**Musical jewelry box for the dressing table**

**Who and why**
- Gift shops and department stores want a box that holds everyday jewelry and plays a tune when opened.
- Look: Florentine. Gold outside, a curved front, soft dark red inside.

**Volume and cost**
- 3,000 a year.
- Factory cost up to €40 a box, and no more than €3,000 of dedicated tooling.

**Size and storage**
- Closed: at most 320 wide, 200 deep, 135 mm high. At most 1.5 kg empty.
- A lift-out tray at least 22 mm deep inside, with one space at least 180 mm long for bracelets and three or more small ones.
- Under it, a well for chains, at least 28 mm deep and 130 mm long.
- No cut edges of the lining in view.

**Use**
- The tune starts when the lid opens and stops when it shuts, with the tray in or out, without adjusting each box.
- The lid stays open unaided and reaches no more than 50 mm behind the case.
- The box stands with the lid open and the tray out.
- With the case held, the open lid's front edge takes a 20 N push backward.
- Whatever divides the tray takes 10 N sideways at its top.
- Heated rooms, 30 to 65 % humidity.

**Must accept**
- Our stock 18-note clockwork movement, 50 x 45 x 22 mm: three M3 fixing holes and an M3 winding arbor, all reached from below. It has no stop of its own. The supplier still has to confirm the hole pattern.
- Its key ends 23 mm below the movement's mounting face and must clear the table by 3 mm.

**Maker**
- A mid-sized furniture and giftware factory with sawing, bending, pressing, CNC, turning, upholstery and spray shops. Subcontractors cover metal, plastics and die cutting; hardware comes from catalogues.

**Design reasoning**

**Where the movement goes**

The movement decides the layout. It is wound from below, so it sits on the floor, and it needs a cover to keep chains out of its gears. One choice is a false floor over the whole plan. With 20 mm feet, a 9 mm floor, the 22 mm movement, 1 mm of air and a lined cover of 3.5 mm, its top lies 55.5 mm above the table. A 28 mm well, a 26.5 mm tray (22 mm inside) set 3 mm below the rim, a 23 mm lid and a 4 mm medallion bring that to 140 mm, over the limit of 135. So I put the movement beside the well, at the left end. It costs length, which I have: the lined well is still 151 mm long and 31.5 mm deep.

The heights then add up. The feet are 20 mm and the floor 9. Velvet and well bring the tray's seat to 61, and the tray and its 3 mm drop bring the rim to 94. The lid adds 23, and a medallion on it 4, so the box is about 121 mm high.

The key fixes the feet. It ends 23 mm below the movement's seat, so 14 mm below the base. Feet of 16 mm would leave 2 mm; 20 mm leaves 6. They are turned from beech, with tenons 7.9 mm across glued into 8 mm sockets.

**A curved front without press forms**

The front swells 36 mm: a crown of 72 mm radius, straight flanks at 25 degrees, then hollows of 80 mm radius. I could laminate it, but the case wall and lid rail, the ledge inside the case and the tray front follow three different curves, so I would need three sets of forms. The tooling limit speaks against that. I saw each piece from solid mahogany instead; the 8 mm case front comes out of a plank 44 mm thick. The price is waste, and grain that runs out at 25 degrees on the flanks, so I go no steeper.

The other walls and rails are planed mahogany strip. The sides are 8 mm thick, rebated at both ends to leave 4 mm lips, and the back is 9.

Base and lid top are wide boards with a frame glued round them. Solid wood 177 mm deep could move over a millimetre between a dry winter and a damp summer, and the rails glued across it could split it. Plywood stays put. Both boards are routed from 9 mm sheet with the same outline and edge moulding, the base cut off 20 mm further back. A 2 mm rebate leaves a raised field that locates the walls. Boards of 18 mm would allow a bolder moulding, but add at least 0.043 m² x 9 mm x 650 kg/m³ = 0.25 kg each, and take a 1.2 kg box past 1.5 kg.

Under the movement the base is thinned from below to 4 mm. This makes a soundboard, and lets M3 x 10 screws with two 0.5 mm washers reach 5 mm into the movement's bosses. One washer is a wave washer, which keeps the screw tight as the wood shrinks. No velvet goes under the movement.

**Stopping the tune from the lid**

A rod straight up from the movement to the lid would have to pass through the tray. I put a brass plunger in the left wall instead, where the side rail of the lid meets it with the tray in or out. It stands 4.5 mm above the rim and is pressed down 4.1 mm.

Its foot pushes one arm of a rocking wire, 1 mm spring steel, in a small brass mount clamped under a comb screw. The other arm lifts a finger into the path of the governor's air vane. The vane is the fastest part of the train, so its torque is tiny and a thin wire holds it. The arms are about 19.5 and 31.5 mm, so the finger rises at least 4.1 x 31.5 / 19.5 = 6.6 mm. It starts 3 mm under a vane that is 6 mm high and ends near the middle. Strokes from about 2.5 to 5 mm still catch it, so nobody bends wires to suit each box.

A small torsion spring returns the wire. I estimate at most 0.42 N at the plunger, still to be measured. That is 0.42 x 30 = 13 N·mm about the hinge, against some 250 from a lid of about 0.3 kg.

The wire's end reaches into a recess in the wall, 6 mm deep, which leaves 2 mm of wood outside it. To get it there, the movement goes down 6 mm to the right of its place, moves left, and drops the last 9 mm. The compartment is 67 mm long for this: during that move, 1 mm is left at the partition.

**A lid that holds itself**

A stay would need room beside the tray, which has only 2 mm of play a side. I buy brass butt hinges whose heels meet at 95 degrees. The lid then leans past upright and reaches about 39 mm behind the case; at 105 degrees it would reach about 67.

The hinges pay for this. A push of 20 N at 178 mm is 3.6 Nm, or 1.8 Nm a hinge. Each leaf levers on the back edge of the wood, 4.5 mm from its screws, so two screws share 1,780 / 4.5 = 396 N, about 200 N each. I estimate that a 2 x 12 screw holds about 430 N in mahogany. The leaves see perhaps 290 MPa, which is high for brass and would bend a soft one. The supplier must give their yield strength before release; if it is lower than that, the leaves must be thicker or of a stronger metal.

Open, the lid also pulls the box backward. With the back feet under the case and the tray out, I estimate that little more than 1 N on the lid's crest would rock it, and a hand brushing the lid could topple it. So the base runs on 20 mm behind the case and carries the back feet there. Without its tray the box weighs about 10.3 N, and its centre of gravity then lies about 55 mm in front of the line it tips over. The crest is 270 mm up, so it takes 10.3 x 55 / 270 = 2.1 N.

**Tray and linings**

The tray is 30 mm high, a mahogany frame on a plywood bottom. A long divider leaves a space of 220 x 53 mm behind it, and three short ones make four small spaces in front. The hand lifts the tray by the long divider. The dividers have tongues glued 2 mm deep in the bottom. On the shortest, 10 N at the top gives 10 x 18.5 = 185 N·mm on a tongue 37.5 x 5 mm, so 1.2 MPa.

The tray rests on the movement's cover, a ledge along the front and one on the right wall. That last ledge is 8 mm wide: with the tray pushed fully left, a 4 mm ledge would miss its flat underside.

Velvet frays where it is cut. On the walls it is folded over 1 mm card, with a separate card for each wall so that only velvet turns the corner. The floor velvet is die-cut, and its edges lie under the wall linings. The dividers are wrapped.

The movement's cover is screwed down from above. Velvet stuck straight to it would show two 4 mm screw holes with the tray out, so it is wrapped over a card of its own, as in the lid, and stuck down over the screws. The plywood is 2 mm thick, which with 1 mm of card and 0.5 mm of velvet brings the top level with the ledges. The margin turned in behind the card can raise its edge by 0.5 mm, little beside the tray's 3 mm drop. The price is that the card must be peeled off to reach the movement.

Gold paint, rather than leaf, keeps hand work down. It goes on once the frames are glued up, so their joints stay bare.

**Putting it together**

Feet, walls, ledges and partition are glued to the base; lid and tray are glued up separately; all three are gilded. The stop is built onto the movement and tried on the bench. The movement goes in, then its screws and key, then plunger and guide from above. The well lining follows, then hinges and lid, then the cover with its two screws, the velvet card over them, and last the tray.

**Against the brief**

- Closed size: met, 286 x 197 x 121 mm against 320 x 200 x 135, hinges and medallion included.
- Mass: about 1.2 kg by estimate; to be weighed.
- Tray: met, 25.5 mm deep inside (22 asked), one space 220 mm long (180 asked) and four small (three asked).
- Well: met, 31.5 mm deep (28 asked) and 151 mm long (130 asked).
- Lining edges: met in tray, well and lid, and on the movement's cover, where the velvet hides the screws.
- Tune: met on paper with the tray in or out; the stop is to be tested on real movements. I have assumed typical places for holes, arbor, comb screws and vane, and they must be checked before any base is drilled.
- Key: met, 6 mm clear where 3 is asked.
- Lid: met, it holds itself at 95 degrees and reaches 39 mm back, of 50 allowed.
- Standing open: it should stand with the tray out, but I estimate that about 2 N on the lid's crest rocks it. To be tested, also with a hand brushing the lid. If that still topples it, a steel plate of about 0.2 kg must go under the front, which the model doesn't have. It would bring the 2 N to about 3 N, and the box to about 1.4 kg.
- 20 N on the lid: to be tested, the hinge leaves first.
- 10 N on a divider: 1.2 MPa in the tongue, where mahogany stands some 4 MPa even across the grain; the 2 mm of tray bottom left under its groove is to be tested.
- Humidity: served by plywood boards and wave washers; to be tested.
- Cost and tooling: not costed. Sawn curves, plain strip, one board outline and gold paint serve them. Before release, parts and hours must be summed against €40 a box, and dies, cutters and jigs against €3,000.

design.py (build123d, millimetres) builds the pieces and their assembly, and ends with product, the parts list, where each made piece names the folder of its shop programs. Its other words: bodies: what moves as one, the first standing still; joins: how the copies of a body hold; joints: a tree, each at 0 in the pose drawn; after: joints that move first; holds_by: the pair that keeps a setting, or hand, or load; loose: taken away before the rest moves; stops: copies that meet at the end of a range; followers: pushed along until they touch; springs: their two ends; order: each copy with the way it comes from, and how far; show: about six seconds of the product at work; carries: the load of its use; yearly: how many are made in a year; spec: the ratings, loads, sizes and flows of such a product; turn: leaves its place by turning. Part 1 of 2:

FILE: design.py
"""Musical jewelry box: gilded serpentine case on bun feet, hinged lid, lift-out tray, lid-worked stop."""
from math import acos, asin, atan2, cos, degrees, radians, sin, sqrt, tan

from build123d import *

# Case, lid and tray share one plan: x = 0 is the middle, y = 0 the outside of the back wall.

# Case
CASE_W, CASE_D, WALL_H = 258, 128, 67
WALL, BACK_WALL = 8, 9
LIP = 4  # what a corner rebate leaves
CORNER, EASE = 3.5, 1  # chamfer of the front corners, radius on the edges of every strip
GLUE_GAP, FIT = 0.1, 0.4  # room in a socket or housing, and round what is routed, sawn or die-cut
INNER_HALF, BACK_L = CASE_W / 2 - WALL, CASE_W - 2 * LIP

# Serpentine front: a crown, two straight flanks, two hollows
BULGE, CROWN_R, HOLLOW_R, SWEEP = 36, 72, 80, 25
FLANK = (BULGE - (CROWN_R + HOLLOW_R) * (1 - cos(radians(SWEEP)))) / sin(radians(SWEEP))
WAVE_HALF = (CROWN_R + HOLLOW_R) * sin(radians(SWEEP)) + FLANK * cos(radians(SWEEP))

# Base and lid top: one outline, one edge moulding
BOARD_W, BOARD_T, OVERHANG, CLIP_X, CLIP_R = 286, 7, 13, 125, 4
CREST_Y, SIDE_R, SIDE_SWEEP, RUN_OUT = -34, 150, 12, 26
BASE_REAR = 20  # the base runs on so far behind the case, to carry the back feet
COVE_W, COVE_H, COVE_R, NOSE_R = 7, 3.5, 3, 1.5
FIELD = 2  # raised field that locates the walls and houses the partition
SOUND_T, SOUND_W, SOUND_L, SOUND_R, SOUND_Y = 4, 58, 80, 12, -65  # the base is thinned to a soundboard under the movement

# Feet
FOOT_H, FOOT_X, FOOT_FRONT_Y = 20, 118, -128
FOOT_BACK_Y = 10  # behind the case, to steady the box with its lid open
BUN_D, SOLE_D, COLLAR_D, COLLAR_H = 20, 12, 11, 6.5
NECK_R, RING_R, SHOULDER_R, SHOULDER_SWEEP = 1.5, 0.5, 1.2, 70
SOCKET_D, SOCKET_DEPTH, TENON_L = 8, 5, 4.8
TENON_D = SOCKET_D - GLUE_GAP

WALL_Z = FOOT_H + BOARD_T
FLOOR_Z = WALL_Z + FIELD
SOUND_Z = FLOOR_Z - SOUND_T
RIM_Z = WALL_Z + WALL_H

# Lid
RAIL_H, LID_OPEN = 16, 95
LID_GAP = 0.5  # at the hinges, so that the lid shuts on its front rail and doesn't bind
LID_SHUT = LID_OPEN + degrees(LID_GAP / (CASE_D + BULGE))
MEDAL_L, MEDAL_W, MEDAL_END_R, MEDAL_Y = 80, 60, 24, -82
MEDAL_T, MEDAL_SINK, MEDAL_RIM, MEDAL_DISH, MEDAL_BEAD = 6, 2, 5, 2.5, 2

# Bought brass stop hinge, 30 x 19; hinges and cover take countersunk wood screws, 2 x 12
HINGE_X, HINGE_L, HINGE_Y, KNUCKLE_R, KNUCKLES = 86, 30, 0.6, 1.5, 4
HINGE_PITCH, SCREW_D = 20, 2
LEAF_T, HINGE_PIN_D, KNUCKLE_GAP = 1.4, 1.4, 0.1
HEEL_L = 3.5  # the heels of the two leaves meet behind the pin and stop the lid
SCREW_L, SCREW_HOLE_D, PILOT_D, HINGE_PILOT_DEPTH = 12, 2.2, 1.4, 11.5
MORTISE_L, MORTISE_DEPTH = HINGE_L + 2 * FIT, KNUCKLE_R - LID_GAP / 2

# Linings: velvet, wrapped over card or wood wherever its edge would show
CLOTH, CARD = 0.5, 1
LINING = CARD + 2 * CLOTH
FOLD_R = 1.5 * LINING  # each wall has its own card, and only the velvet goes round a corner

# Tray. It is lifted by its dividers, which are tongued into its bottom.
TRAY_H, TRAY_END, TRAY_FRONT, TRAY_BACK, TRAY_EDGE_R = 30, 7, 4, 5, 1.5
TRAY_PLAY, TRAY_DROP, TRAY_FLOOR, TRAY_FIELD = 2, 3, 2.5, 1.5
DIVIDER_T, DIVIDER_H, DIVIDER_Y = 5, 18, -74
DIVIDER_X = 56  # the right side divider mirrors the left
GROOVE_DEPTH, TONGUE_SETBACK = 2, 6
GROOVE_W, TONGUE_H = DIVIDER_T + 2 * GLUE_GAP, GROOVE_DEPTH + CLOTH
TRAY_HALF = INNER_HALF - TRAY_PLAY
TRAY_OUT = -WALL - TRAY_PLAY  # its front, measured outward from the front of the case
TRAY_REAR = BACK_WALL + TRAY_PLAY
TRAY_WALL_H = TRAY_H - TRAY_FLOOR
TRAY_LINING_H = TRAY_WALL_H - TRAY_FIELD - CLOTH - EASE
POCKET_HALF, POCKET_OUT, POCKET_REAR = TRAY_HALF - TRAY_END, TRAY_OUT - TRAY_FRONT, TRAY_REAR + TRAY_BACK
SEAT_Z = RIM_Z - TRAY_DROP - TRAY_H
LEAN, SKEW, LEAN_Y = 31, 5.5, -107

# Well under the tray, with the movement's compartment at its left end. The tray lies on two ledges and the cover.
LEDGE_T, COVER_LEDGE_T, PARTITION_T, PARTITION_X = 8, 4, 12, -42
COVER_T, COVER_PITCH, COVER_PILOT_DEPTH = 2, 80, 11
LEDGE_H, COVER_Z = SEAT_Z - FLOOR_Z, SEAT_Z - CLOTH - CARD - COVER_T
PARTITION_H, COVER_LEDGE_H, WELL_LINING_H = COVER_Z - WALL_Z, COVER_Z - FLOOR_Z, LEDGE_H - CLOTH - FIT

# Bought 18-note movement, 50 x 45 x 22, with three M3 fixing holes, two M3 comb screws and an M3 arbor for its key.
# The places of holes, arbor and vane are typical ones, to be checked against the supplier's drawing
BED_L, BED_W, BED_T, BED_R, MOVEMENT_H, MOVEMENT_X = 50, 45, 3, 8, 22, -86
FIXINGS, FIXING_D, FIXING_L, BOSS_D, BOSS_H = [(-22, 3), (22, 5), (-8, -19.5)], 3, 10, 5.6, 6
ARBOR, ARBOR_D, ARBOR_BELOW, RATCHET_D, HOUSING_D, HOUSING_H = (14, -11), 3, 8, 8, 21, 19
DRUM_X, DRUM_Z, DRUM_L, DRUM_D, GEAR_D, PIVOT_D, PIVOT_L = -8, 12, 18, 13, 16, 2, 5
NOTES, NOTE_PITCH, TOOTH_W, TOOTH_L, PIN_H, COMB_W = 18, 0.9, 0.6, 15, 0.6, 9
VANE, VANE_R, VANE_Z, VANE_H, WORM_D = (15, 14), 7.5, 13, 6, 1.5
POST_W, PLATE, BLADE, RUNNING = 7, 1.5, 0.5, 0.03
TUNE_SECONDS = 15  # one turn of the drum
DRUM_RATIO, VANE_RATIO = 2.5, 750  # turns of the drum to one of the key, of the vane to one of the drum
KEY_Z, KEY_H, KEY_STEM_D, KEY_W, KEY_WING_H = 6, 21, 5, 26, 10
KEY_HOLE_D, FIXING_HOLE_D, WASHER_D, WASHER_BORE, WASHER_T = 8, 3.4, 7, 3.2, 0.5
KEY_THREAD = KEY_Z + KEY_H - FLOOR_Z + ARBOR_BELOW  # the key screws home on the arbor's end, and then winds it
TIPS_Y = ARBOR[1] + DRUM_D / 2 + PIN_H + RUNNING
COMB_Y, COMB_Z = TIPS_Y + TOOTH_L + COMB_W / 2, DRUM_Z + BLADE
COMB_SCREWS = [(DRUM_X + s * DRUM_L / 4, COMB_Y) for s in (-1, 1)]

# Stop: a plunger in the left wall rocks a sprung wire, whose mount lies under the comb's left screw
PLUNGER_X, PLUNGER_Y, PLUNGER_D, STROKE = WALL / 2 - CASE_W / 2, -30, 2, 4
HEAD_D, HEAD_H, GUIDE_D, GUIDE_WALL, BORE_D = 3.3, 1.2, 3.5, 0.5, 3.6  # head and guide tube pass the bore from above
RECESS_W, RECESS_H, RECESS_DEPTH, RECESS_R, RECESS_BELOW = 10, 17, 6, 3, 6  # its floor lies so far below the axle
WIRE_D, WIRE_R, AXLE_H, AXLE_L, AXLE_GAP, LONG_ARM = 1, 2, 6.5, 12, 1, 31.5
FINGER_GAP, FINGER_REACH = 3, 3.5  # at rest the finger lies so far under the vane, and so far inside its rim
MOUNT_T, MOUNT_LEFT, MOUNT_RIGHT, MOUNT_W, MOUNT_CORNER = 0.6, 9, 12, 9, 2
EAR_W, EAR_HOLE_D, NOTCH = 5, 1.2, 1
SLOT_X, SLOT_L, SLOT_W, MOUNT_SCREW_L = 7, 5.2, 3.2, 6
FORK_X, FORK_GAP, TINE_H, FORK_REST = 9, 1.3, 3, 0.3  # the fork guides the long arm, and holds it until the plunger is in
SPRING_D, COIL_R, COILS, COIL_PITCH, PRELOAD = 0.5, 1, 10, 0.6, 40
HOOK_X, HOOK_L, HOOK_R, TAIL_SLOPE = -6, 6, 0.8, 40
AXLE_X, AXLE_Z = MOVEMENT_X + COMB_SCREWS[0][0] - SLOT_X, FLOOR_Z + COMB_Z + AXLE_H
PLUNGER_Z = AXLE_Z + WIRE_D / 2
PLUNGER_L = RIM_Z + LID_GAP + STROKE - PLUNGER_Z
GUIDE_L = RIM_Z - PLUNGER_Z - HEAD_H
MOUNT_Y = PLUNGER_Y - 2 * WIRE_R - AXLE_GAP - MOUNT_W / 2
MOVEMENT = Pos(MOVEMENT_X, MOUNT_Y - COMB_Y, FLOOR_Z)

FEET = [(s * FOOT_X, y) for y in (FOOT_FRONT_Y, FOOT_BACK_Y) for s in (-1, 1)]
HINGE_SCREWS = [(s * HINGE_X + t * HINGE_PITCH / 2, -BACK_WALL / 2) for s in (-1, 1) for t in (-1, 1)]
FIXING_HOLES = [tuple((MOVEMENT * Pos(p)).position)[:2] for p in FIXINGS]
KEY_HOLE = tuple((MOVEMENT * Pos(ARBOR)).position)[:2]
ON_FLOOR = (Align.CENTER, Align.CENTER, Align.MIN)
HANGING = (Align.CENTER, Align.CENTER, Align.MAX)


# Outlines. A run is (start, heading, steps); a step is a straight length or (radius, degrees to the left).

def trace(start, heading, steps):
    at, way = Vector(start), Vector(1, 0).rotate(Axis.Z, heading)
    with BuildLine(mode=Mode.PRIVATE) as line:
        for step in steps:
            edge = JernArc(at, way, *step) if isinstance(step, tuple) else Line(at, at + way * step)
            at, way = edge @ 1, edge % 1
    return line.wire()


def panel(run, first, last=None):
    """The stretch of a run between two of its steps."""
    start, heading, steps = run
    turned = sum(step[1] for step in steps[:first] if isinstance(step, tuple))
    return trace(start, heading, steps[:first]) @ 1 if first else start, heading + turned, steps[first:last]


def longer(run, by):
    start, heading, (first, *steps, last) = run
    return Vector(start) - Vector(by, 0).rotate(Axis.Z, heading), heading, [first + by, *steps, last + by]


def serpentine(out, half):
    """The run along the front, `out` outside the face of the case, from x = -half to half."""
    hollow = (HOLLOW_R - out, -SWEEP)
    return (-half, -CASE_D - out), 0, [half - WAVE_HALF, hollow, FLANK, (CROWN_R + out, 2 * SWEEP), FLANK, hollow, half - WAVE_HALF]


def flank_y(out, x):
    """Where a straight flank of that run crosses x."""
    return -CASE_D - BULGE + CROWN_R - (CROWN_R + out) / cos(radians(SWEEP)) + abs(x) * tan(radians(SWEEP))


def plan(out, half, rear, gap=0, left=None, right=None):
    """Serpentine front, straight sides and back, `gap` smaller all round; cut short at x = left or right."""
    with BuildSketch(mode=Mode.PRIVATE) as sketch:
        with BuildLine():
            add(trace(*serpentine(out - gap, half - gap)))
            x, y = half - gap, -CASE_D - out + gap
            Polyline((x, y), (x, -rear - gap), (-x, -rear - gap), (-x, y))
        make_face()
        if left is not None:
            split(bisect_by=Plane.YZ.offset(left + gap), keep=Keep.TOP)
        if right is not None:
            split(bisect_by=Plane.YZ.offset(right - gap), keep=Keep.BOTTOM)
    return sketch.sketch


def front_outline(out, thickness, half, left=None):
    return plan(out, half, 0, left=left) - plan(out - thickness, half, 0)


def board_outline(inset=0):
    """Wavy sides, clipped and blended corners and serpentine front; the sides run out past the back edge."""
    start = Vector(SIDE_R - BOARD_W / 2, CREST_Y) + Vector(-SIDE_R, 0).rotate(Axis.Z, -RUN_OUT)
    side = trace(start, 270 - RUN_OUT, [(SIDE_R, RUN_OUT + SIDE_SWEEP), (SIDE_R, -2 * SIDE_SWEEP)])
    with BuildSketch(mode=Mode.PRIVATE) as sketch:
        with BuildLine():
            add(side)
            Line(side.vertices().sort_by(Axis.Y)[0], (-CLIP_X, -CASE_D - OVERHANG))
            mirror(about=Plane.YZ)
            add(trace(*serpentine(OVERHANG, CLIP_X)))
            Line(start, (-start.X, start.Y))
        make_face()
        if inset:
            offset(amount=-inset, kind=Kind.INTERSECTION)
        fillet([v for v in sketch.vertices() if v.Y < WALL - CASE_D and abs(v.X) > BACK_L / 2 - COVE_W], CLIP_R)
    return sketch.sketch


def board_face():
    return split(board_outline(), Plane.XZ, mode=Mode.PRIVATE)


def oval(inset=0):
    """The medallion's outline, of four arcs."""
    a, b, r = MEDAL_L / 2 - inset, MEDAL_W / 2 - inset, MEDAL_END_R - inset
    angle = 2 * degrees(atan2(b - r, a - r))
    big = r + (a - r) / sin(radians(angle))
    start = Vector(0, big - b) + Vector(0, -big).rotate(Axis.Z, -angle)
    return Face(trace(start, -angle, [(big, 2 * angle), (r, 180 - 2 * angle)] * 2))


# Shapes that several pieces share

def board(rear=0):
    """Plywood with a cove and a rounded nose on three edges; the back edge, at y = rear, is square."""
    with BuildPart(mode=Mode.PRIVATE) as part:
        extrude(board_outline(), BOARD_T - COVE_H, dir=(0, 0, 1))
        fillet(part.edges().filter_by(Plane.XY), NOSE_R)
        extrude(Pos(Z=BOARD_T - COVE_H) * board_outline(COVE_W), COVE_H, dir=(0, 0, 1))
        fillet(part.faces().filter_by(Plane.XY).sort_by(Axis.Z)[1].inner_wires()[0].edges(), COVE_R)
        split(bisect_by=Plane.XZ.offset(-rear), keep=Keep.TOP)
    return part.part


def flat(outline, thickness):
    with BuildPart(mode=Mode.PRIVATE) as part:
        with BuildSketch():
            add(outline)
        extrude(amount=thickness)
    return part.part


def front(outline, height):
    """A serpentine cut from the solid, eased along its top."""
    with BuildPart(mode=Mode.PRIVATE) as part:
        add(flat(outline, height))
        fillet(part.edges().group_by(Axis.Z)[-1].filter_by(Axis.Y, reverse=True), EASE)
    return part.part


def band(run, thickness, height, ease=0):
    """A strip that stands on edge along a run."""
    start, heading, _ = run
    way = Vector(1, 0).rotate(Axis.Z, heading)
    with BuildPart(mode=Mode.PRIVATE) as part:
        with BuildSketch(Plane(Vector(start) + (0, 0, height / 2), way.rotate(Axis.Z, 90), way)):
            RectangleRounded(thickness, height, ease) if ease else Rectangle(thickness, height)
        sweep(path=trace(*run))
    return part.part


def wall_card(run, height):
    return band(run, CARD, height - CLOTH)


def wall_lining(run, height):
    """Velvet folded over the top and the ends of the cards on a run, and glued down both their faces."""
    with BuildPart(mode=Mode.PRIVATE) as part:
        add(band(longer(run, CLOTH), LINING, height))
        fillet(part.edges().group_by(Axis.Z)[-1], CLOTH)
        add(wall_card(run, height), mode=Mode.SUBTRACT)
    return part.part


def covering(outline, thickness):
    """Velvet over the top and the edges of a flat piece. `outline` gives its shape, so much smaller all round."""
    with BuildPart(mode=Mode.PRIVATE) as part:
        add(flat(outline(0), thickness + CLOTH))
        add(flat(outline(CLOTH), thickness), mode=Mode.SUBTRACT)
    return part.part


def cut_to_length(piece, length, mitre):
    """Square at +x, mitred at -x."""
    piece = split(piece, Plane.YZ.offset(length / 2), Keep.BOTTOM, mode=Mode.PRIVATE)
    return split(piece, Plane((-length / 2, 0), z_dir=Vector(1, 0).rotate(Axis.Z, -mitre)), mode=Mode.PRIVATE)


def strip(length, thickness, height, ease=EASE):
    """A straight strip on edge, along x."""
    return band(((-length / 2, 0), 0, [length]), thickness, height, ease)


def side(length, thickness, height, front, back, corner=0):
    """A side along x, front at -x, inner face toward -y, rebated for the front and back."""
    with BuildPart(mode=Mode.PRIVATE) as part:
        add(strip(length, thickness, height))
        with BuildSketch():
            for x, width in ((-length / 2, front), (length / 2, back)):
                with Locations((x, thickness / 2 - LIP)):
                    Rectangle(2 * width, thickness, align=(Align.CENTER, Align.MAX))
            if corner:
                with Locations((-length / 2, thickness / 2)):
                    RegularPolygon(corner, 4)
        extrude(amount=height, mode=Mode.SUBTRACT)
    return part.part


def back(height):
    """A back along x, with the hinge mortises and pilot holes in its top edge."""
    with BuildPart(mode=Mode.PRIVATE) as part:
        add(strip(BACK_L, BACK_WALL, height))
        with Locations((-HINGE_X, 0, height), (HINGE_X, 0, height)):
            Box(MORTISE_L, BACK_WALL, MORTISE_DEPTH, align=HANGING, mode=Mode.SUBTRACT)
        with Locations([(x, 0, height - MORTISE_DEPTH) for x, _ in HINGE_SCREWS]):
            Cylinder(PILOT_D / 2, HINGE_PILOT_DEPTH, align=HANGING, mode=Mode.SUBTRACT)
    return part.part


# Case

PARTITION_MID = PARTITION_X - PARTITION_T / 2
PARTITION_L = -flank_y(-WALL, PARTITION_MID) - BACK_WALL - FIT
PARTITION_Y = -BACK_WALL - PARTITION_L / 2
PARTITION_PILOTS = [(s * COVER_PITCH / 2, 0, PARTITION_H) for s in (-1, 1)]
COVER_SCREWS = [(PARTITION_MID, PARTITION_Y + along) for along, _, _ in PARTITION_PILOTS]
HOUSING_W = PARTITION_T + 2 * GLUE_GAP
BORE_X, RECESS_Z = PLUNGER_Y + CASE_D / 2, AXLE_Z - RECESS_BELOW - WALL_Z
TRAY_LEDGE_L = CASE_D - WALL - BACK_WALL - FIT
COVER_LEDGE_L = CASE_D - WALL + PLUNGER_Y - RECESS_W / 2


def field(inset=0):
    return plan(-WALL, INNER_HALF, BACK_WALL, FIT + inset)


def soundboard(inset=0):
    with BuildSketch(mode=Mode.PRIVATE) as sketch:
        with Locations((MOVEMENT_X, SOUND_Y)):
            RectangleRounded(SOUND_W - 2 * inset, SOUND_L - 2 * inset, SOUND_R)
    return sketch.sketch


def make_base():
    with BuildPart() as part:
        add(board(BASE_REAR))
        with BuildSketch(Plane.XY.offset(BOARD_T)):
            add(field())
            with Locations((PARTITION_MID, PARTITION_Y)):
                Rectangle(HOUSING_W, 2 * PARTITION_L, mode=Mode.SUBTRACT)
        extrude(amount=FIELD)
        with BuildSketch():
            add(soundboard())
        extrude(amount=SOUND_Z - FOOT_H, mode=Mode.SUBTRACT)
        with Locations(FEET):
            Cylinder(SOCKET_D / 2, SOCKET_DEPTH, align=ON_FLOOR, mode=Mode.SUBTRACT)
        for places, d in (([KEY_HOLE], KEY_HOLE_D), (FIXING_HOLES, FIXING_HOLE_D)):
            with Locations(places):
                Hole(d / 2)
    return part.part


def foot_curves():
    """Neck, ring and bun as (radius, height), from the collar down to the sole."""
    with BuildLine(mode=Mode.PRIVATE):
        neck = JernArc((COLLAR_D / 2, FOOT_H - COLLAR_H), (-1, 0), NECK_R, 180)
        ring = JernArc(neck @ 1, neck % 1, RING_R, -90)
        shoulder = JernArc(ring @ 1, ring % 1, SHOULDER_R, SHOULDER_SWEEP)
        bun_r = (BUN_D / 2 - (shoulder @ 1).X) / (1 - cos(radians(SHOULDER_SWEEP)))
        bun = JernArc(shoulder @ 1, shoulder % 1, bun_r, -SHOULDER_SWEEP)
        sole = TangentArc(bun @ 1, (SOLE_D / 2, 0), tangent=bun % 1)
    return [neck, ring, shoulder, bun, sole]


def make_foot():
    top = FOOT_H + TENON_L
    with BuildPart() as part:
        with BuildSketch(Plane.XZ):
            with BuildLine():
                add(foot_curves())
                Polyline((SOLE_D / 2, 0), (0, 0), (0, top), (TENON_D / 2, top), (TENON_D / 2, FOOT_H),
                         (COLLAR_D / 2, FOOT_H), (COLLAR_D / 2, FOOT_H - COLLAR_H))
            make_face()
        revolve(axis=Axis.Z)
    return part.part


def wall_outline():
    return front_outline(0, WALL, BACK_L / 2)


def make_front_wall():
    return front(wall_outline(), WALL_H)


def make_back_wall():
    return back(WALL_H)


def make_right_wall():
    return side(CASE_D, WALL, WALL_H, WALL, BACK_WALL, CORNER)


def make_left_wall():
    with BuildPart() as part:
        add(make_right_wall())
        with BuildSketch(Plane.XZ.offset(WALL / 2)):
            with Locations((BORE_X, RECESS_Z + RECESS_H / 2)):
                RectangleRounded(RECESS_W, RECESS_H, RECESS_R)
        extrude(amount=-RECESS_DEPTH, mode=Mode.SUBTRACT)
        with Locations((BORE_X, 0, WALL_H)):
            Cylinder(BORE_D / 2, WALL_H - RECESS_Z - RECESS_H / 2, align=HANGING, mode=Mode.SUBTRACT)
    return part.part


def make_tray_ledge():
    return strip(TRAY_LEDGE_L, LEDGE_T, LEDGE_H)


def ledge_outline():
    return front_outline(-WALL, LEDGE_T, INNER_HALF - LEDGE_T, left=PARTITION_X + FIT)


def make_front_ledge():
    return front(ledge_outline(), LEDGE_H)  # carries the tray's bulge


def make_cover_ledge():
    return strip(COVER_LEDGE_L, COVER_LEDGE_T, COVER_LEDGE_H)

def make_partition():
    with BuildPart() as part:
        add(cut_to_length(strip(2 * PARTITION_L, PARTITION_T, PARTITION_H), PARTITION_L, SWEEP))
        with Locations(PARTITION_PILOTS):
            Hole(PILOT_D / 2, COVER_PILOT_DEPTH)
    return part.part


def cover_outline(inset=0):
    return plan(-WALL, INNER_HALF, BACK_WALL, FIT + inset, right=PARTITION_X)


def make_cover():
    """Screwed down, so that it stays when the box is turned over to be wound."""
    with BuildPart() as part:
        add(flat(cover_outline(CLOTH), COVER_T))
        with Locations([(x, y, COVER_T) for x, y in COVER_SCREWS]):
            CounterSinkHole(SCREW_HOLE_D / 2, SCREW_D, counter_sink_angle=90)
    return part.part


def make_cover_card():
    """Stuck down over the cover's screws."""
    return flat(cover_outline(CLOTH), CARD)


def make_cover_lining():
    return covering(cover_outline, CARD)  # without the margin behind the card, as in the lid


def floor_outline():
    return plan(-WALL - LEDGE_T, INNER_HALF - LEDGE_T, BACK_WALL, FIT, left=PARTITION_X)


def make_floor_lining():
    """Its edges lie under the well lining."""
    return flat(floor_outline(), CLOTH)

def well_run():
    """From the right front corner along the tray ledge, the back, the partition and the front ledge."""
    out, left, right = -WALL - LEDGE_T - LINING / 2, PARTITION_X + LINING / 2, INNER_HALF - LEDGE_T - LINING / 2
    rear, fold = BACK_WALL + LINING / 2, (FOLD_R, 90)
    start, setback = CASE_D + out - LINING / 2 - CLOTH - GLUE_GAP, FOLD_R * tan(radians(45 - SWEEP / 2))
    lead = -left / cos(radians(SWEEP)) - (CROWN_R + out) * tan(radians(SWEEP)) - setback
    sides = [start - rear - FOLD_R, fold, right - left - 2 * FOLD_R, fold, -flank_y(out, left) - rear - FOLD_R - setback]
    return (right, -start), 90, [*sides, (FOLD_R, 90 - SWEEP), lead, *serpentine(out, INNER_HALF - LEDGE_T - CLOTH - GLUE_GAP)[2][3:]]


def make_well_lining():
    return wall_lining(well_run(), WELL_LINING_H)


def make_ledge_card():
    return wall_card(panel(well_run(), 0, 1), WELL_LINING_H)


def make_back_card():
    return wall_card(panel(well_run(), 2, 3), WELL_LINING_H)


def make_partition_card():
    return wall_card(panel(well_run(), 4, 5), WELL_LINING_H)


def make_front_card():
    return wall_card(panel(well_run(), 6), WELL_LINING_H)


# Lid

def make_lid_top():
    with BuildPart() as part:
        add(board())
        with BuildSketch():
            add(field())
        extrude(amount=-FIELD)
        with BuildSketch(Plane.XY.offset(BOARD_T)):
            with Locations((0, MEDAL_Y)):
                add(oval(-FIT))
        extrude(amount=-MEDAL_SINK, mode=Mode.SUBTRACT)
    return part.part


def make_front_rail():
    return front(wall_outline(), RAIL_H)


def make_back_rail():
    return back(RAIL_H)


def make_side_rail():
    return side(CASE_D, WALL, RAIL_H, WALL, BACK_WALL, CORNER)


def make_lid_card():
    return flat(field(CLOTH), CARD)


def make_lid_lining():
    return covering(field, CARD)  # the margin that goes on behind the card is left off


def make_medallion():
    with BuildPart() as part:
        add(flat(oval(), MEDAL_T))
        with BuildSketch(Plane.XY.offset(MEDAL_T)):
            add(oval(MEDAL_RIM))
        extrude(amount=-MEDAL_DISH, mode=Mode.SUBTRACT)
        fillet(part.edges().group_by(Axis.Z)[-1], MEDAL_BEAD)
    return part.part


# Tray

TRAY_BACK_L = 2 * (TRAY_HALF - LIP)
TRAY_END_L = CASE_D + TRAY_OUT - TRAY_REAR
FRONT_LINING_RUN = serpentine(POCKET_OUT - LINING / 2, POCKET_HALF - CLOTH - GLUE_GAP)
LINING_START = CASE_D + POCKET_OUT - LINING - CLOTH - GLUE_GAP
LINING_LEG = LINING_START - POCKET_REAR - LINING / 2 - FOLD_R
WALL_LINING_RUN = ((POCKET_HALF - LINING / 2, -LINING_START), 90,
                   [LINING_LEG, (FOLD_R, 90), 2 * (POCKET_HALF - FOLD_R) - LINING, (FOLD_R, 90), LINING_LEG])
SLEEVE_HALF = DIVIDER_T / 2 + CLOTH  # each divider is wrapped in a sleeve of velvet
SLEEVE_END = LINING + GLUE_GAP + CLOTH  # from a wall of the tray to the wood of a divider
DIVIDER_START = DIVIDER_Y - SLEEVE_HALF - CLOTH
LONG_DIVIDER_L = 2 * (POCKET_HALF - SLEEVE_END)
CROSS_DIVIDER_L = DIVIDER_START + CASE_D + BULGE + POCKET_OUT - SLEEVE_END
SIDE_DIVIDER_L = DIVIDER_START - flank_y(POCKET_OUT - SLEEVE_END, DIVIDER_X)
LONG_AT = Pos(0, DIVIDER_Y)
CROSS_AT, LEFT_AT, RIGHT_AT = (Pos(x, DIVIDER_START - length / 2) * Rot(Z=90)
                               for x, length in ((0, CROSS_DIVIDER_L), (-DIVIDER_X, SIDE_DIVIDER_L), (DIVIDER_X, SIDE_DIVIDER_L)))
GROOVES = [(place, length - 2 * TONGUE_SETBACK)
           for place, length in ((LONG_AT, LONG_DIVIDER_L), (CROSS_AT, CROSS_DIVIDER_L), (LEFT_AT, SIDE_DIVIDER_L), (RIGHT_AT, SIDE_DIVIDER_L))]


def tray_outline():
    return plan(TRAY_OUT, TRAY_HALF, TRAY_REAR)


def tray_field():
    return plan(POCKET_OUT, POCKET_HALF, POCKET_REAR, FIT)


def grooves():
    """For the dividers' tongues."""
    with BuildSketch(mode=Mode.PRIVATE) as sketch:
        for place, length in GROOVES:
            with Locations(place):
                SlotCenterToCenter(length, GROOVE_W)
    return sketch.sketch


def make_tray_bottom():
    with BuildPart() as part:
        with BuildSketch():
            add(tray_outline())
        extrude(amount=TRAY_FLOOR)
        fillet(part.edges().group_by(Axis.Z)[0], TRAY_EDGE_R)
        with BuildSketch(Plane.XY.offset(TRAY_FLOOR)):
            add(tray_field())
        extrude(amount=TRAY_FIELD)
        with BuildSketch(Plane.XY.offset(TRAY_FLOOR + TRAY_FIELD)):
            add(grooves())
        extrude(amount=-GROOVE_DEPTH, mode=Mode.SUBTRACT)
    return part.part


def tray_front_outline():
    return front_outline(TRAY_OUT, TRAY_FRONT, TRAY_BACK_L / 2)


def make_tray_front():
    return front(tray_front_outline(), TRAY_WALL_H)


def make_tray_back():
    return strip(TRAY_BACK_L, TRAY_BACK, TRAY_WALL_H)


def make_tray_end():
    return side(TRAY_END_L, TRAY_END, TRAY_WALL_H, TRAY_FRONT, TRAY_BACK)


def make_tray_floor_lining():
    """Slotted for the tongues. Its edges lie under the wall linings and the sleeves."""
    return flat(tray_field() - grooves(), CLOTH)


def make_tray_front_lining():
    return wall_lining(FRONT_LINING_RUN, TRAY_LINING_H)


def make_tray_wall_lining():
    return wall_lining(WALL_LINING_RUN, TRAY_LINING_H)


def make_tray_front_card():
    return wall_card(FRONT_LINING_RUN, TRAY_LINING_H)


def make_tray_end_card():
    return wall_card(panel(WALL_LINING_RUN, 0, 1), TRAY_LINING_H)


def make_tray_back_card():
    return wall_card(panel(WALL_LINING_RUN, 2, 3), TRAY_LINING_H)


def bar(length, mitre, more=0):
    """A divider above the floor's velvet, along x, with a round top; `more` larger all over."""
    with BuildPart(mode=Mode.PRIVATE) as part:
        with BuildSketch(Plane.YZ):
            SlotOverall(2 * (DIVIDER_H + more), DIVIDER_T + 2 * more, rotation=90)
        extrude(amount=length, both=True)
        split(bisect_by=Plane.XY)
    return cut_to_length(part.part, length + 2 * more, mitre)


def divider(length, mitre=0):
    with BuildPart(mode=Mode.PRIVATE) as part:
        add(bar(length, mitre))
        Box(length - 2 * TONGUE_SETBACK, DIVIDER_T, TONGUE_H, align=HANGING)
    return part.part


def sleeve(length, mitre=0):
    return bar(length, mitre, CLOTH) - bar(length, mitre)


def make_long_divider():
    return divider(LONG_DIVIDER_L)


def make_cross_divider():
    return divider(CROSS_DIVIDER_L)


def make_side_divider():
    """The left one, mitred to the flank of the front."""
    return divider(SIDE_DIVIDER_L, SWEEP)


def make_right_side_divider():
    return divider(SIDE_DIVIDER_L, -SWEEP)


def make_long_sleeve():
    return sleeve(LONG_DIVIDER_L)


def make_cross_sleeve():
    return sleeve(CROSS_DIVIDER_L)


def make_side_sleeve():
    return sleeve(SIDE_DIVIDER_L, SWEEP)


def make_right_side_sleeve():
    return sleeve(SIDE_DIVIDER_L, -SWEEP)


# Stop

def make_plunger():
    """The head stands on the stop wire, and the end of the guide stops it."""
    with BuildPart() as part:
        Cylinder(HEAD_D / 2, HEAD_H, align=ON_FLOOR)
        Cylinder(PLUNGER_D / 2, PLUNGER_L, align=ON_FLOOR)
    return part.part


def make_plunger_guide():
    """Goes in with the plunger after gilding, flush with the rim."""
    with BuildPart() as part:
        Cylinder(GUIDE_D / 2, GUIDE_L, align=ON_FLOOR)
        Hole(GUIDE_D / 2 - GUIDE_WALL)
    return part.part


SHORT_ARM = AXLE_X - PLUNGER_X + WIRE_D / 2
WIRE_SWING = degrees(asin((RECESS_BELOW - WIRE_D / 2) / SHORT_ARM))  # pressed right down, the hairpin lands on the recess's floor
WIRE_RUN = ((0, -2 * WIRE_R - AXLE_L), 90, [AXLE_L, (WIRE_R, 90), SHORT_ARM - 2 * WIRE_R, (WIRE_R, -180), SHORT_ARM + LONG_ARM - 2 * WIRE_R])
FINGER_DROP = COMB_Z + AXLE_H - VANE_Z + FINGER_GAP + WIRE_D / 2
FINGER_L = PLUNGER_Y + WIRE_R - MOVEMENT.position.Y - VANE[1] - VANE_R + FINGER_REACH


def make_stop_wire():
    """Axle, short arm, a hairpin under the plunger, long arm, and a finger that reaches over the bedplate under the vane."""
    elbow = Vector(LONG_ARM, WIRE_R)
    knee = elbow - (0, 0, FINGER_DROP)
    with BuildPart() as part:
        with BuildLine() as path:
            add(trace(*WIRE_RUN))
            down = TangentArc(elbow - (WIRE_R, 0), elbow - (0, 0, WIRE_R), tangent=(1, 0))
            Line(down @ 1, knee + (0, 0, WIRE_R))
            inward = TangentArc(knee + (0, 0, WIRE_R), knee - (0, WIRE_R), tangent=down % 1)
            Line(inward @ 1, knee - (0, FINGER_L))
        with BuildSketch(Plane.XZ.offset(-WIRE_RUN[0][1])):
            Circle(WIRE_D / 2)
        sweep(path=path.wire())
    return part.part


MOUNT_FLAT = MOUNT_W - 4 * MOUNT_T  # between the bends of the ears
FORK_Y, FORK_ROOT = PLUNGER_Y + WIRE_R - MOUNT_Y, FORK_X - 2 * MOUNT_T
FORK_DEPTH = TINE_H + WIRE_D / 2 + FORK_REST


def mount_foot():
    """Long enough for the spring's tail, with a branch for the fork and a notch on each side of the ears."""
    with BuildSketch(mode=Mode.PRIVATE) as sketch:
        with Locations(((MOUNT_RIGHT - MOUNT_LEFT) / 2, 0)):
            RectangleRounded(MOUNT_LEFT + MOUNT_RIGHT, MOUNT_W, MOUNT_CORNER)
        with Locations((FORK_ROOT, FORK_Y + EAR_W / 2)):
            Rectangle(FORK_ROOT - EAR_W / 2 - NOTCH, FORK_Y, align=Align.MAX)
        with GridLocations(EAR_W + NOTCH, MOUNT_W, 2, 2):
            SlotCenterToCenter(MOUNT_W - MOUNT_FLAT, NOTCH, rotation=90, mode=Mode.SUBTRACT)
        with GridLocations(0, MOUNT_W, 1, 2):
            Rectangle(EAR_W, MOUNT_W - MOUNT_FLAT, mode=Mode.SUBTRACT)
    return sketch.sketch


def make_wire_mount():
    with BuildPart(mode=Mode.PRIVATE) as fork:
        with BuildSketch(Plane.XZ.offset(-FORK_Y)):
            with Locations((FORK_X, 0)):
                RectangleRounded(MOUNT_W, 4 * AXLE_H, 2 * MOUNT_T, align=(Align.MAX, Align.MIN))
            offset(amount=-MOUNT_T, mode=Mode.SUBTRACT)
        extrude(amount=EAR_W / 2, both=True)
        with BuildSketch(Plane.YZ.offset(FORK_ROOT)):
            with Locations((FORK_Y, AXLE_H + TINE_H)):
                Rectangle(EAR_W, AXLE_H + TINE_H, align=(Align.CENTER, Align.MAX))
                SlotOverall(2 * FORK_DEPTH, FORK_GAP, rotation=90, mode=Mode.SUBTRACT)
        extrude(amount=FORK_X, mode=Mode.INTERSECT)
    with BuildPart() as part:
        with BuildSketch(Plane.YZ):
            RectangleRounded(MOUNT_W, 4 * AXLE_H, 2 * MOUNT_T, align=(Align.CENTER, Align.MIN))
            offset(amount=-MOUNT_T, mode=Mode.SUBTRACT)
        extrude(amount=EAR_W / 2, both=True)
        with BuildSketch(Plane.XZ):
            SlotCenterToCenter(2 * AXLE_H, EAR_W, rotation=90)
            with Locations((0, AXLE_H)):
                Circle(EAR_HOLE_D / 2, mode=Mode.SUBTRACT)
        extrude(amount=MOUNT_W, both=True, mode=Mode.INTERSECT)
        with BuildSketch():
            add(mount_foot())
            with Locations((SLOT_X, 0)):
                SlotOverall(SLOT_L, SLOT_W, mode=Mode.SUBTRACT)
        extrude(amount=MOUNT_T)
        add(fork.part)
    return part.part


LEG_D = SPRING_D - 0.01  # the legs run out inside the coil
HOOK_Z = -(WIRE_D + SPRING_D) / 2
LEG_L = sqrt(HOOK_X ** 2 + HOOK_Z ** 2 - COIL_R ** 2)
LEG_SLOPE = degrees(atan2(-HOOK_Z, -HOOK_X) + atan2(COIL_R, LEG_L))
COIL_ANGLE = 360 * COILS + 180 + LEG_SLOPE - TAIL_SLOPE
COIL_L = COIL_PITCH * COIL_ANGLE / 360
TAIL_L = (AXLE_H - MOUNT_T - (COIL_R + SPRING_D / 2) * cos(radians(TAIL_SLOPE))) / sin(radians(TAIL_SLOPE))
LEG_WAY, TAIL_WAY = Vector(1, 0).rotate(Axis.Y, -LEG_SLOPE), Vector(-1, 0).rotate(Axis.Y, -TAIL_SLOPE)
HOOK = Vector(HOOK_X, COIL_L / 2, HOOK_Z)
TAIL = Vector(0, -COIL_L / 2) + TAIL_WAY.rotate(Axis.Y, -90) * COIL_R


def make_return_spring():
    """Coil about y; the hooked leg lifts the wire's short arm, the tail stands on the mount."""
    with BuildPart() as part:
        with BuildSketch(Plane.XZ):  # the coils as one ring
            Circle(COIL_R + SPRING_D / 2)
            Circle(COIL_R - SPRING_D / 2, mode=Mode.SUBTRACT)
        extrude(amount=(COIL_L + SPRING_D) / 2, both=True)
        with BuildLine() as leg:
            FilletPolyline(HOOK + (0, HOOK_L), HOOK, HOOK + LEG_WAY * LEG_L, radius=HOOK_R)
        with BuildSketch(Plane(HOOK + (0, HOOK_L), z_dir=(0, 1, 0))):
            Circle(LEG_D / 2)
        sweep(path=leg.wire())
        with BuildSketch(Plane(TAIL, z_dir=TAIL_WAY)):
            Circle(LEG_D / 2)
        extrude(amount=TAIL_L)
    return part.part


# Bought: hinges, movement, key, screws

def hinge_leaf(pin):
    """About the pin, along x: the plate lies toward -y, the heel behind the knuckles. The case leaf has the pin."""
    knuckle = HINGE_L / KNUCKLES
    with BuildPart(mode=Mode.PRIVATE) as part:
        with BuildSketch(Plane.YZ):
            Circle(KNUCKLE_R)
            with Locations((0, -KNUCKLE_R)):
                Rectangle(BACK_WALL + HINGE_Y, LEAF_T, align=(Align.MAX, Align.MIN))
            Rectangle(HEEL_L, LEAF_T, rotation=-LID_OPEN / 2, align=(Align.MIN, Align.MAX))
        extrude(amount=HINGE_L / 2, both=True)
        with Locations([((k + 0.5) * knuckle - HINGE_L / 2, 0) for k in range(1, KNUCKLES, 2)]):
            Cylinder(KNUCKLE_R + KNUCKLE_GAP, knuckle + KNUCKLE_GAP, rotation=(0, 90, 0), mode=Mode.SUBTRACT)
        Cylinder(HINGE_PIN_D / 2 + (0 if pin else RUNNING), HINGE_L, rotation=(0, 90, 0), mode=Mode.ADD if pin else Mode.SUBTRACT)
        with Locations([(s * HINGE_PITCH / 2, -HINGE_Y - BACK_WALL / 2, LEAF_T - KNUCKLE_R) for s in (-1, 1)]):
            CounterSinkHole(SCREW_HOLE_D / 2, SCREW_D, counter_sink_angle=90)
    return part.part


def make_case_leaf():
    return hinge_leaf(pin=True)


def make_lid_leaf():
    return hinge_leaf(pin=False)


def make_movement():
    """Bedplate with spring housing, drum post, comb and governor bracket."""
    # Mainspring, click and gear train come with the unit and stay undrawn
    reach = VANE_R + PLATE
    with BuildPart() as part:
        with BuildSketch():
            RectangleRounded(BED_L, BED_W, BED_R)
        extrude(amount=BED_T)
        with Locations(FIXINGS):
            Cylinder(BOSS_D / 2, BOSS_H, align=ON_FLOOR)
            Hole(FIXING_D / 2)
        with Locations(ARBOR):
            Cylinder(HOUSING_D / 2, HOUSING_H, align=ON_FLOOR)
            Hole(ARBOR_D / 2 + RUNNING)
        with Locations((*ARBOR, BOSS_H)):
            Cylinder(RATCHET_D / 2 + RUNNING, BED_T + 2 * RUNNING, mode=Mode.SUBTRACT)
        with Locations((DRUM_X - (DRUM_L + PIVOT_L) / 2, ARBOR[1])):
            Box(PIVOT_L - 4 * RUNNING, POST_W, DRUM_Z + POST_W / 2, align=ON_FLOOR)
        with Locations((DRUM_X, ARBOR[1], DRUM_Z)):
            Cylinder(PIVOT_D / 2 + RUNNING, DRUM_L + 2 * (PIVOT_L + RUNNING), rotation=(0, 90, 0), mode=Mode.SUBTRACT)
        with Locations((DRUM_X, COMB_Y)):
            Box(DRUM_L, COMB_W, COMB_Z, align=ON_FLOOR)
        with Locations((*COMB_SCREWS[0], COMB_Z)):
            Hole(FIXING_D / 2, COMB_Z - BED_T)
        with Locations((*COMB_SCREWS[1], COMB_Z)):
            Cylinder(BOSS_D / 2, PLATE, align=ON_FLOOR)
        with Locations((DRUM_X, TIPS_Y + TOOTH_L / 2, DRUM_Z)), GridLocations(NOTE_PITCH, 0, NOTES, 1):
            Box(TOOTH_W, TOOTH_L, BLADE)
        with Locations((VANE[0], VANE[1] - reach)):
            Box(POST_W, 2 * reach + POST_W - PLATE, VANE_Z - 2 * PLATE - RUNNING, align=ON_FLOOR)
            Box(POST_W, PLATE, MOVEMENT_H, align=ON_FLOOR)
        with Locations((VANE[0], VANE[1] - reach / 2 + PLATE, MOVEMENT_H)):
            Box(POST_W, reach + 2 * PLATE, PLATE, align=HANGING)
        with Locations((*VANE, BED_T)):
            Cylinder(WORM_D / 2 + RUNNING, MOVEMENT_H, align=ON_FLOOR, mode=Mode.SUBTRACT)
    return part.part


def make_arbor():
    with BuildPart() as part:
        with Locations((0, 0, -ARBOR_BELOW)):
            Cylinder(ARBOR_D / 2, ARBOR_BELOW + HOUSING_H + PLATE, align=ON_FLOOR)
        with Locations((0, 0, BOSS_H)):
            Cylinder(RATCHET_D / 2, BED_T)
    return part.part

def make_drum():
    """Along z: pinned barrel, gear and pivots."""
    with BuildPart() as part:
        Cylinder(DRUM_D / 2, DRUM_L)
        Cylinder(PIVOT_D / 2, DRUM_L + 2 * PIVOT_L)
        with Locations((0, 0, DRUM_L / 2 + PLATE)):
            Cylinder(GEAR_D / 2, PLATE)
        with Locations([Rot(Z=7 * k * 360 / NOTES) * Pos(DRUM_D / 2, 0, NOTE_PITCH * (k - (NOTES - 1) / 2)) for k in range(NOTES)]):
            Box(2 * PIN_H, BLADE, BLADE)
    return part.part


def make_vane():
    with BuildPart() as part:
        with Locations((0, 0, MOVEMENT_H)):
            Cylinder(WORM_D / 2, MOVEMENT_H - BED_T - RUNNING, align=HANGING)
        with Locations((0, 0, VANE_Z - 2 * PLATE)):
            Cylinder(WORM_D, MOVEMENT_H - VANE_Z + PLATE - RUNNING, align=ON_FLOOR)
        with Locations((0, 0, VANE_Z)):
            Box(2 * VANE_R, BLADE, VANE_H, align=ON_FLOOR)
    return part.part


def make_key():
    with BuildPart() as part:
        Cylinder(KEY_STEM_D / 2, KEY_H, align=ON_FLOOR)
        with BuildSketch(Plane.XZ):
            SlotOverall(KEY_W, KEY_WING_H, align=(Align.CENTER, Align.MIN))
        extrude(amount=PLATE / 2, both=True)
        with Locations((0, 0, KEY_H)):
            Cylinder(ARBOR_D / 2, KEY_THREAD, align=HANGING, mode=Mode.SUBTRACT)
    return part.part

def screw(d, length, head_d, head_h, point, countersunk=False):
    with BuildPart(mode=Mode.PRIVATE) as part:
        head = [(head_d / 2, 0), (d / 2, -head_h)] if countersunk else [(0.3 * head_d, head_h), (head_d / 2, 0.5 * head_h), (head_d / 2, 0), (d / 2, 0)]
        with BuildSketch(Plane.XZ):
            Polygon((0, head[0][1]), *head, (d / 2, point - length), (max(d / 2 - point, 0.1), -length), (0, -length), align=None)
        revolve(axis=Axis.Z)
        with Locations((0, 0, head[0][1])):
            for angle in (0, 90):
                Box(head_d / 2, d / 5, head_h / 2, rotation=(0, 0, angle), align=HANGING, mode=Mode.SUBTRACT)
    return part.part


def make_hinge_screw():
    return screw(SCREW_D, SCREW_L, 2 * SCREW_D, SCREW_D / 2, 2.4, countersunk=True)


def make_cover_screw():
    return make_hinge_screw()


def make_mount_screw():
    """Takes the place of the comb's left screw, while the right one keeps the comb set."""
    return screw(FIXING_D, MOUNT_SCREW_L, 5.6, 2.4, 0.35)


def make_fixing_screw():
    return screw(FIXING_D, FIXING_L, 5.6, 2.4, 0.35)


def make_washer():
    with BuildPart() as part:
        Cylinder(WASHER_D / 2, WASHER_T, align=ON_FLOOR)
        Hole(WASHER_BORE / 2)
    return part.part


def make_wave_washer():
    """Pressed flat by its screw, which it keeps tight as the wood shrinks and the comb shakes it."""
    return make_washer()


# Places

def right_side(half, y, thickness, height, z):
    return Pos(half - thickness / 2, y, z + height) * Rot(0, 0, 90) * Rot(180, 0, 0)


def left_side(half, y, thickness, z):
    return Pos(thickness / 2 - half, y, z) * Rot(0, 0, 90)


PIVOT = Pos(0, HINGE_Y, RIM_Z + LID_GAP / 2)
LID = PIVOT * Rot(-LID_OPEN, 0, 0) * Pos(0, -HINGE_Y, LID_GAP / 2)  # z = 0 is the face that shuts on the rim
LID_PAD = LID * Pos(Z=RAIL_H - FIELD) * Rot(0, 180, 0)
LID_UP = Vector(0, 0, 1).rotate(Axis.X, -LID_OPEN)
TOUCH = Vector(EASE * (1 - sin(radians(LEAN))) - CASE_W / 2, CORNER - CASE_D, RIM_Z - EASE * (1 - cos(radians(LEAN))))
SLOPE_L = (TOUCH.Z + TRAY_EDGE_R * (sin(radians(LEAN)) + cos(radians(LEAN)) - 1)) / sin(radians(LEAN))
TRAY = Pos(TOUCH) * Rot(0, 0, SKEW) * Rot(0, -LEAN, 0) * Pos(TRAY_HALF - SLOPE_L, -LEAN_Y)
TRAY_UP = Plane(TRAY).z_dir
TRAY_MID_Y = -TRAY_REAR - TRAY_END_L / 2
TRAY_INSIDE = TRAY * Pos(Z=TRAY_FLOOR + TRAY_FIELD + CLOTH)
WELL = Pos(Z=FLOOR_Z + CLOTH)

SWING = 2 * degrees(acos(cos(radians(LEAN / 2)) * cos(radians(SKEW / 2))))
SWING_AXIS = Vector(-tan(radians(SKEW / 2)), 1, -tan(radians(SKEW / 2)) / tan(radians(LEAN / 2))).normalized()
DROP = (Vector(0, 0, SEAT_Z) - TRAY.position).dot(SWING_AXIS) / SWING_AXIS.Z
CHORD = Vector(0, 0, SEAT_Z - DROP) - TRAY.position
SWING_AT = TRAY.position + CHORD / 2 + SWING_AXIS.cross(CHORD) / (2 * tan(radians(SWING / 2)))

SPRING = Pos(AXLE_X, MOUNT_Y, AXLE_Z)

if __name__ == "__main__":
    foot, side_rail, tray_end = make_foot(), make_side_rail(), make_tray_end()
    case_leaf, lid_leaf, tray_end_card = make_case_leaf(), make_lid_leaf(), make_tray_end_card()
    hinge_screw, cover_screw = make_hinge_screw(), make_cover_screw()
    fixing_screw, washer, wave_washer = make_fixing_screw(), make_washer(), make_wave_washer()
    assembly = Compound(children=[
        Pos(Z=FOOT_H) * make_base(),  # Base-1
        *[Pos(p) * foot for p in FEET],  # Foot
        Pos(Z=WALL_Z) * make_front_wall(),  # Front wall-1
        Pos(0, -BACK_WALL / 2, WALL_Z) * make_back_wall(),  # Back wall-1
        left_side(CASE_W / 2, -CASE_D / 2, WALL, WALL_Z) * make_left_wall(),  # Left wall-1
        right_side(CASE_W / 2, -CASE_D / 2, WALL, WALL_H, WALL_Z) * make_right_wall(),  # Right wall-1
        Pos(INNER_HALF - LEDGE_T / 2, -BACK_WALL - TRAY_LEDGE_L / 2, FLOOR_Z) * Rot(0, 0, 90) * make_tray_ledge(),  # Tray ledge-1
        left_side(INNER_HALF, WALL - CASE_D + COVER_LEDGE_L / 2, COVER_LEDGE_T, FLOOR_Z) * make_cover_ledge(),  # Cover ledge-1
        Pos(Z=FLOOR_Z) * make_front_ledge(),  # Front ledge-1
        Pos(PARTITION_MID, PARTITION_Y, WALL_Z) * Rot(0, 0, 90) * make_partition(),  # Partition-1
        Pos(Z=COVER_Z) * make_cover(),  # Cover-1
        Pos(Z=COVER_Z + COVER_T) * make_cover_card(),  # Cover card-1
        Pos(Z=COVER_Z + COVER_T) * make_cover_lining(),  # Cover lining-1
        *[Pos(x, y, COVER_Z + COVER_T) * cover_screw for x, y in COVER_SCREWS],  # Cover screw
        Pos(Z=FLOOR_Z) * make_floor_lining(),  # Floor lining-1
        WELL * make_well_lining(),  # Well lining-1
        WELL * make_ledge_card(),  # Ledge card-1
        WELL * make_back_card(),  # Back card-1
        WELL * make_partition_card(),  # Partition card-1
        WELL * make_front_card(),  # Front card-1
        LID * Pos(Z=RAIL_H) * make_lid_top(),  # Lid top-1
        LID * Pos(Z=RAIL_H) * Rot(0, 180, 0) * make_front_rail(),  # Front rail-1
        LID * Pos(0, -BACK_WALL / 2, RAIL_H) * Rot(0, 180, 0) * make_back_rail(),  # Back rail-1
        LID * left_side(CASE_W / 2, -CASE_D / 2, WALL, 0) * side_rail,  # Side rail-1
        LID * right_side(CASE_W / 2, -CASE_D / 2, WALL, RAIL_H, 0) * side_rail,  # Side rail-2
        LID_PAD * make_lid_lining(),  # Lid lining-1
        LID_PAD * make_lid_card(),  # Lid card-1
        LID * Pos(0, MEDAL_Y, RAIL_H + BOARD_T - MEDAL_SINK) * make_medallion(),  # Medallion-1
        *[PIVOT * Pos(s * HINGE_X, 0) * case_leaf for s in (-1, 1)],  # Case leaf
        *[LID * Pos(s * HINGE_X, HINGE_Y, -LID_GAP / 2) * Rot(0, 180, 0) * lid_leaf for s in (-1, 1)],  # Lid leaf
        *[Pos(x, y, RIM_Z - MORTISE_DEPTH + LEAF_T) * hinge_screw for x, y in HINGE_SCREWS],  # Hinge screw
        *[LID * Pos(x, y, MORTISE_DEPTH - LEAF_T) * Rot(0, 180, 0) * hinge_screw for x, y in HINGE_SCREWS],  # Hinge screw
        TRAY * make_tray_bottom(),  # Tray bottom-1
        TRAY * Pos(Z=TRAY_FLOOR) * make_tray_front(),  # Tray front-1
        TRAY * Pos(0, -TRAY_REAR - TRAY_BACK / 2, TRAY_FLOOR) * make_tray_back(),  # Tray back-1
        TRAY * left_side(TRAY_HALF, TRAY_MID_Y, TRAY_END, TRAY_FLOOR) * tray_end,  # Tray end-1
        TRAY * right_side(TRAY_HALF, TRAY_MID_Y, TRAY_END, TRAY_WALL_H, TRAY_FLOOR) * tray_end,  # Tray end-2
        TRAY_INSIDE * Pos(Z=-CLOTH) * make_tray_floor_lining(),  # Tray floor lining-1
        TRAY_INSIDE * make_tray_front_lining(),  # Tray front lining-1
        TRAY_INSIDE * make_tray_wall_lining(),  # Tray wall lining-1
        TRAY_INSIDE * make_tray_front_card(),  # Tray front card-1
        TRAY_INSIDE * make_tray_back_card(),  # Tray back card-1
        *[TRAY_INSIDE * Pos(x, 0) * tray_end_card for x in (0, LINING - 2 * POCKET_HALF)],  # Tray end card
        TRAY_INSIDE * LONG_AT * make_long_divider(),  # Long divider-1
        TRAY_INSIDE * CROSS_AT * make_cross_divider(),  # Cross divider-1
        TRAY_INSIDE * LEFT_AT * make_side_divider(),  # Side divider-1
        TRAY_INSIDE * RIGHT_AT * make_right_side_divider(),  # Right side divider-1
        TRAY_INSIDE * LONG_AT * make_long_sleeve(),  # Long sleeve-1
        TRAY_INSIDE * CROSS_AT * make_cross_sleeve(),  # Cross sleeve-1
        TRAY_INSIDE * LEFT_AT * make_side_sleeve(),  # Side sleeve-1
        TRAY_INSIDE * RIGHT_AT * make_right_side_sleeve(),  # Right side sleeve-1
        MOVEMENT * make_movement(),  # Movement-1
        MOVEMENT * Pos(ARBOR) * make_arbor(),  # Arbor-1
        MOVEMENT * Pos(DRUM_X, ARBOR[1], DRUM_Z) * Rot(0, 90, 0) * make_drum(),  # Drum-1
        MOVEMENT * Pos(VANE) * make_vane(),  # Vane-1
        Pos(*KEY_HOLE, KEY_Z) * make_key(),  # Key-1
        *[Pos(x, y, SOUND_Z - WASHER_T) * washer for x, y in FIXING_HOLES],  # Washer
        *[Pos(x, y, SOUND_Z - 2 * WASHER_T) * wave_washer for x, y in FIXING_HOLES],  # Wave washer
        *[Pos(x, y, SOUND_Z - 2 * WASHER_T) * Rot(180, 0, 0) * fixing_screw for x, y in FIXING_HOLES],  # Fixing screw
        Pos(PLUNGER_X, PLUNGER_Y, PLUNGER_Z) * make_plunger(),  # Plunger-1
        Pos(PLUNGER_X, PLUNGER_Y, RIM_Z - GUIDE_L) * make_plunger_guide(),  # Plunger guide-1
        Pos(AXLE_X, PLUNGER_Y, AXLE_Z) * make_stop_wire(),  # Stop wire-1
        Pos(AXLE_X, MOUNT_Y, FLOOR_Z + COMB_Z) * make_wire_mount(),  # Wire mount-1
        SPRING * make_return_spring(),  # Return spring-1
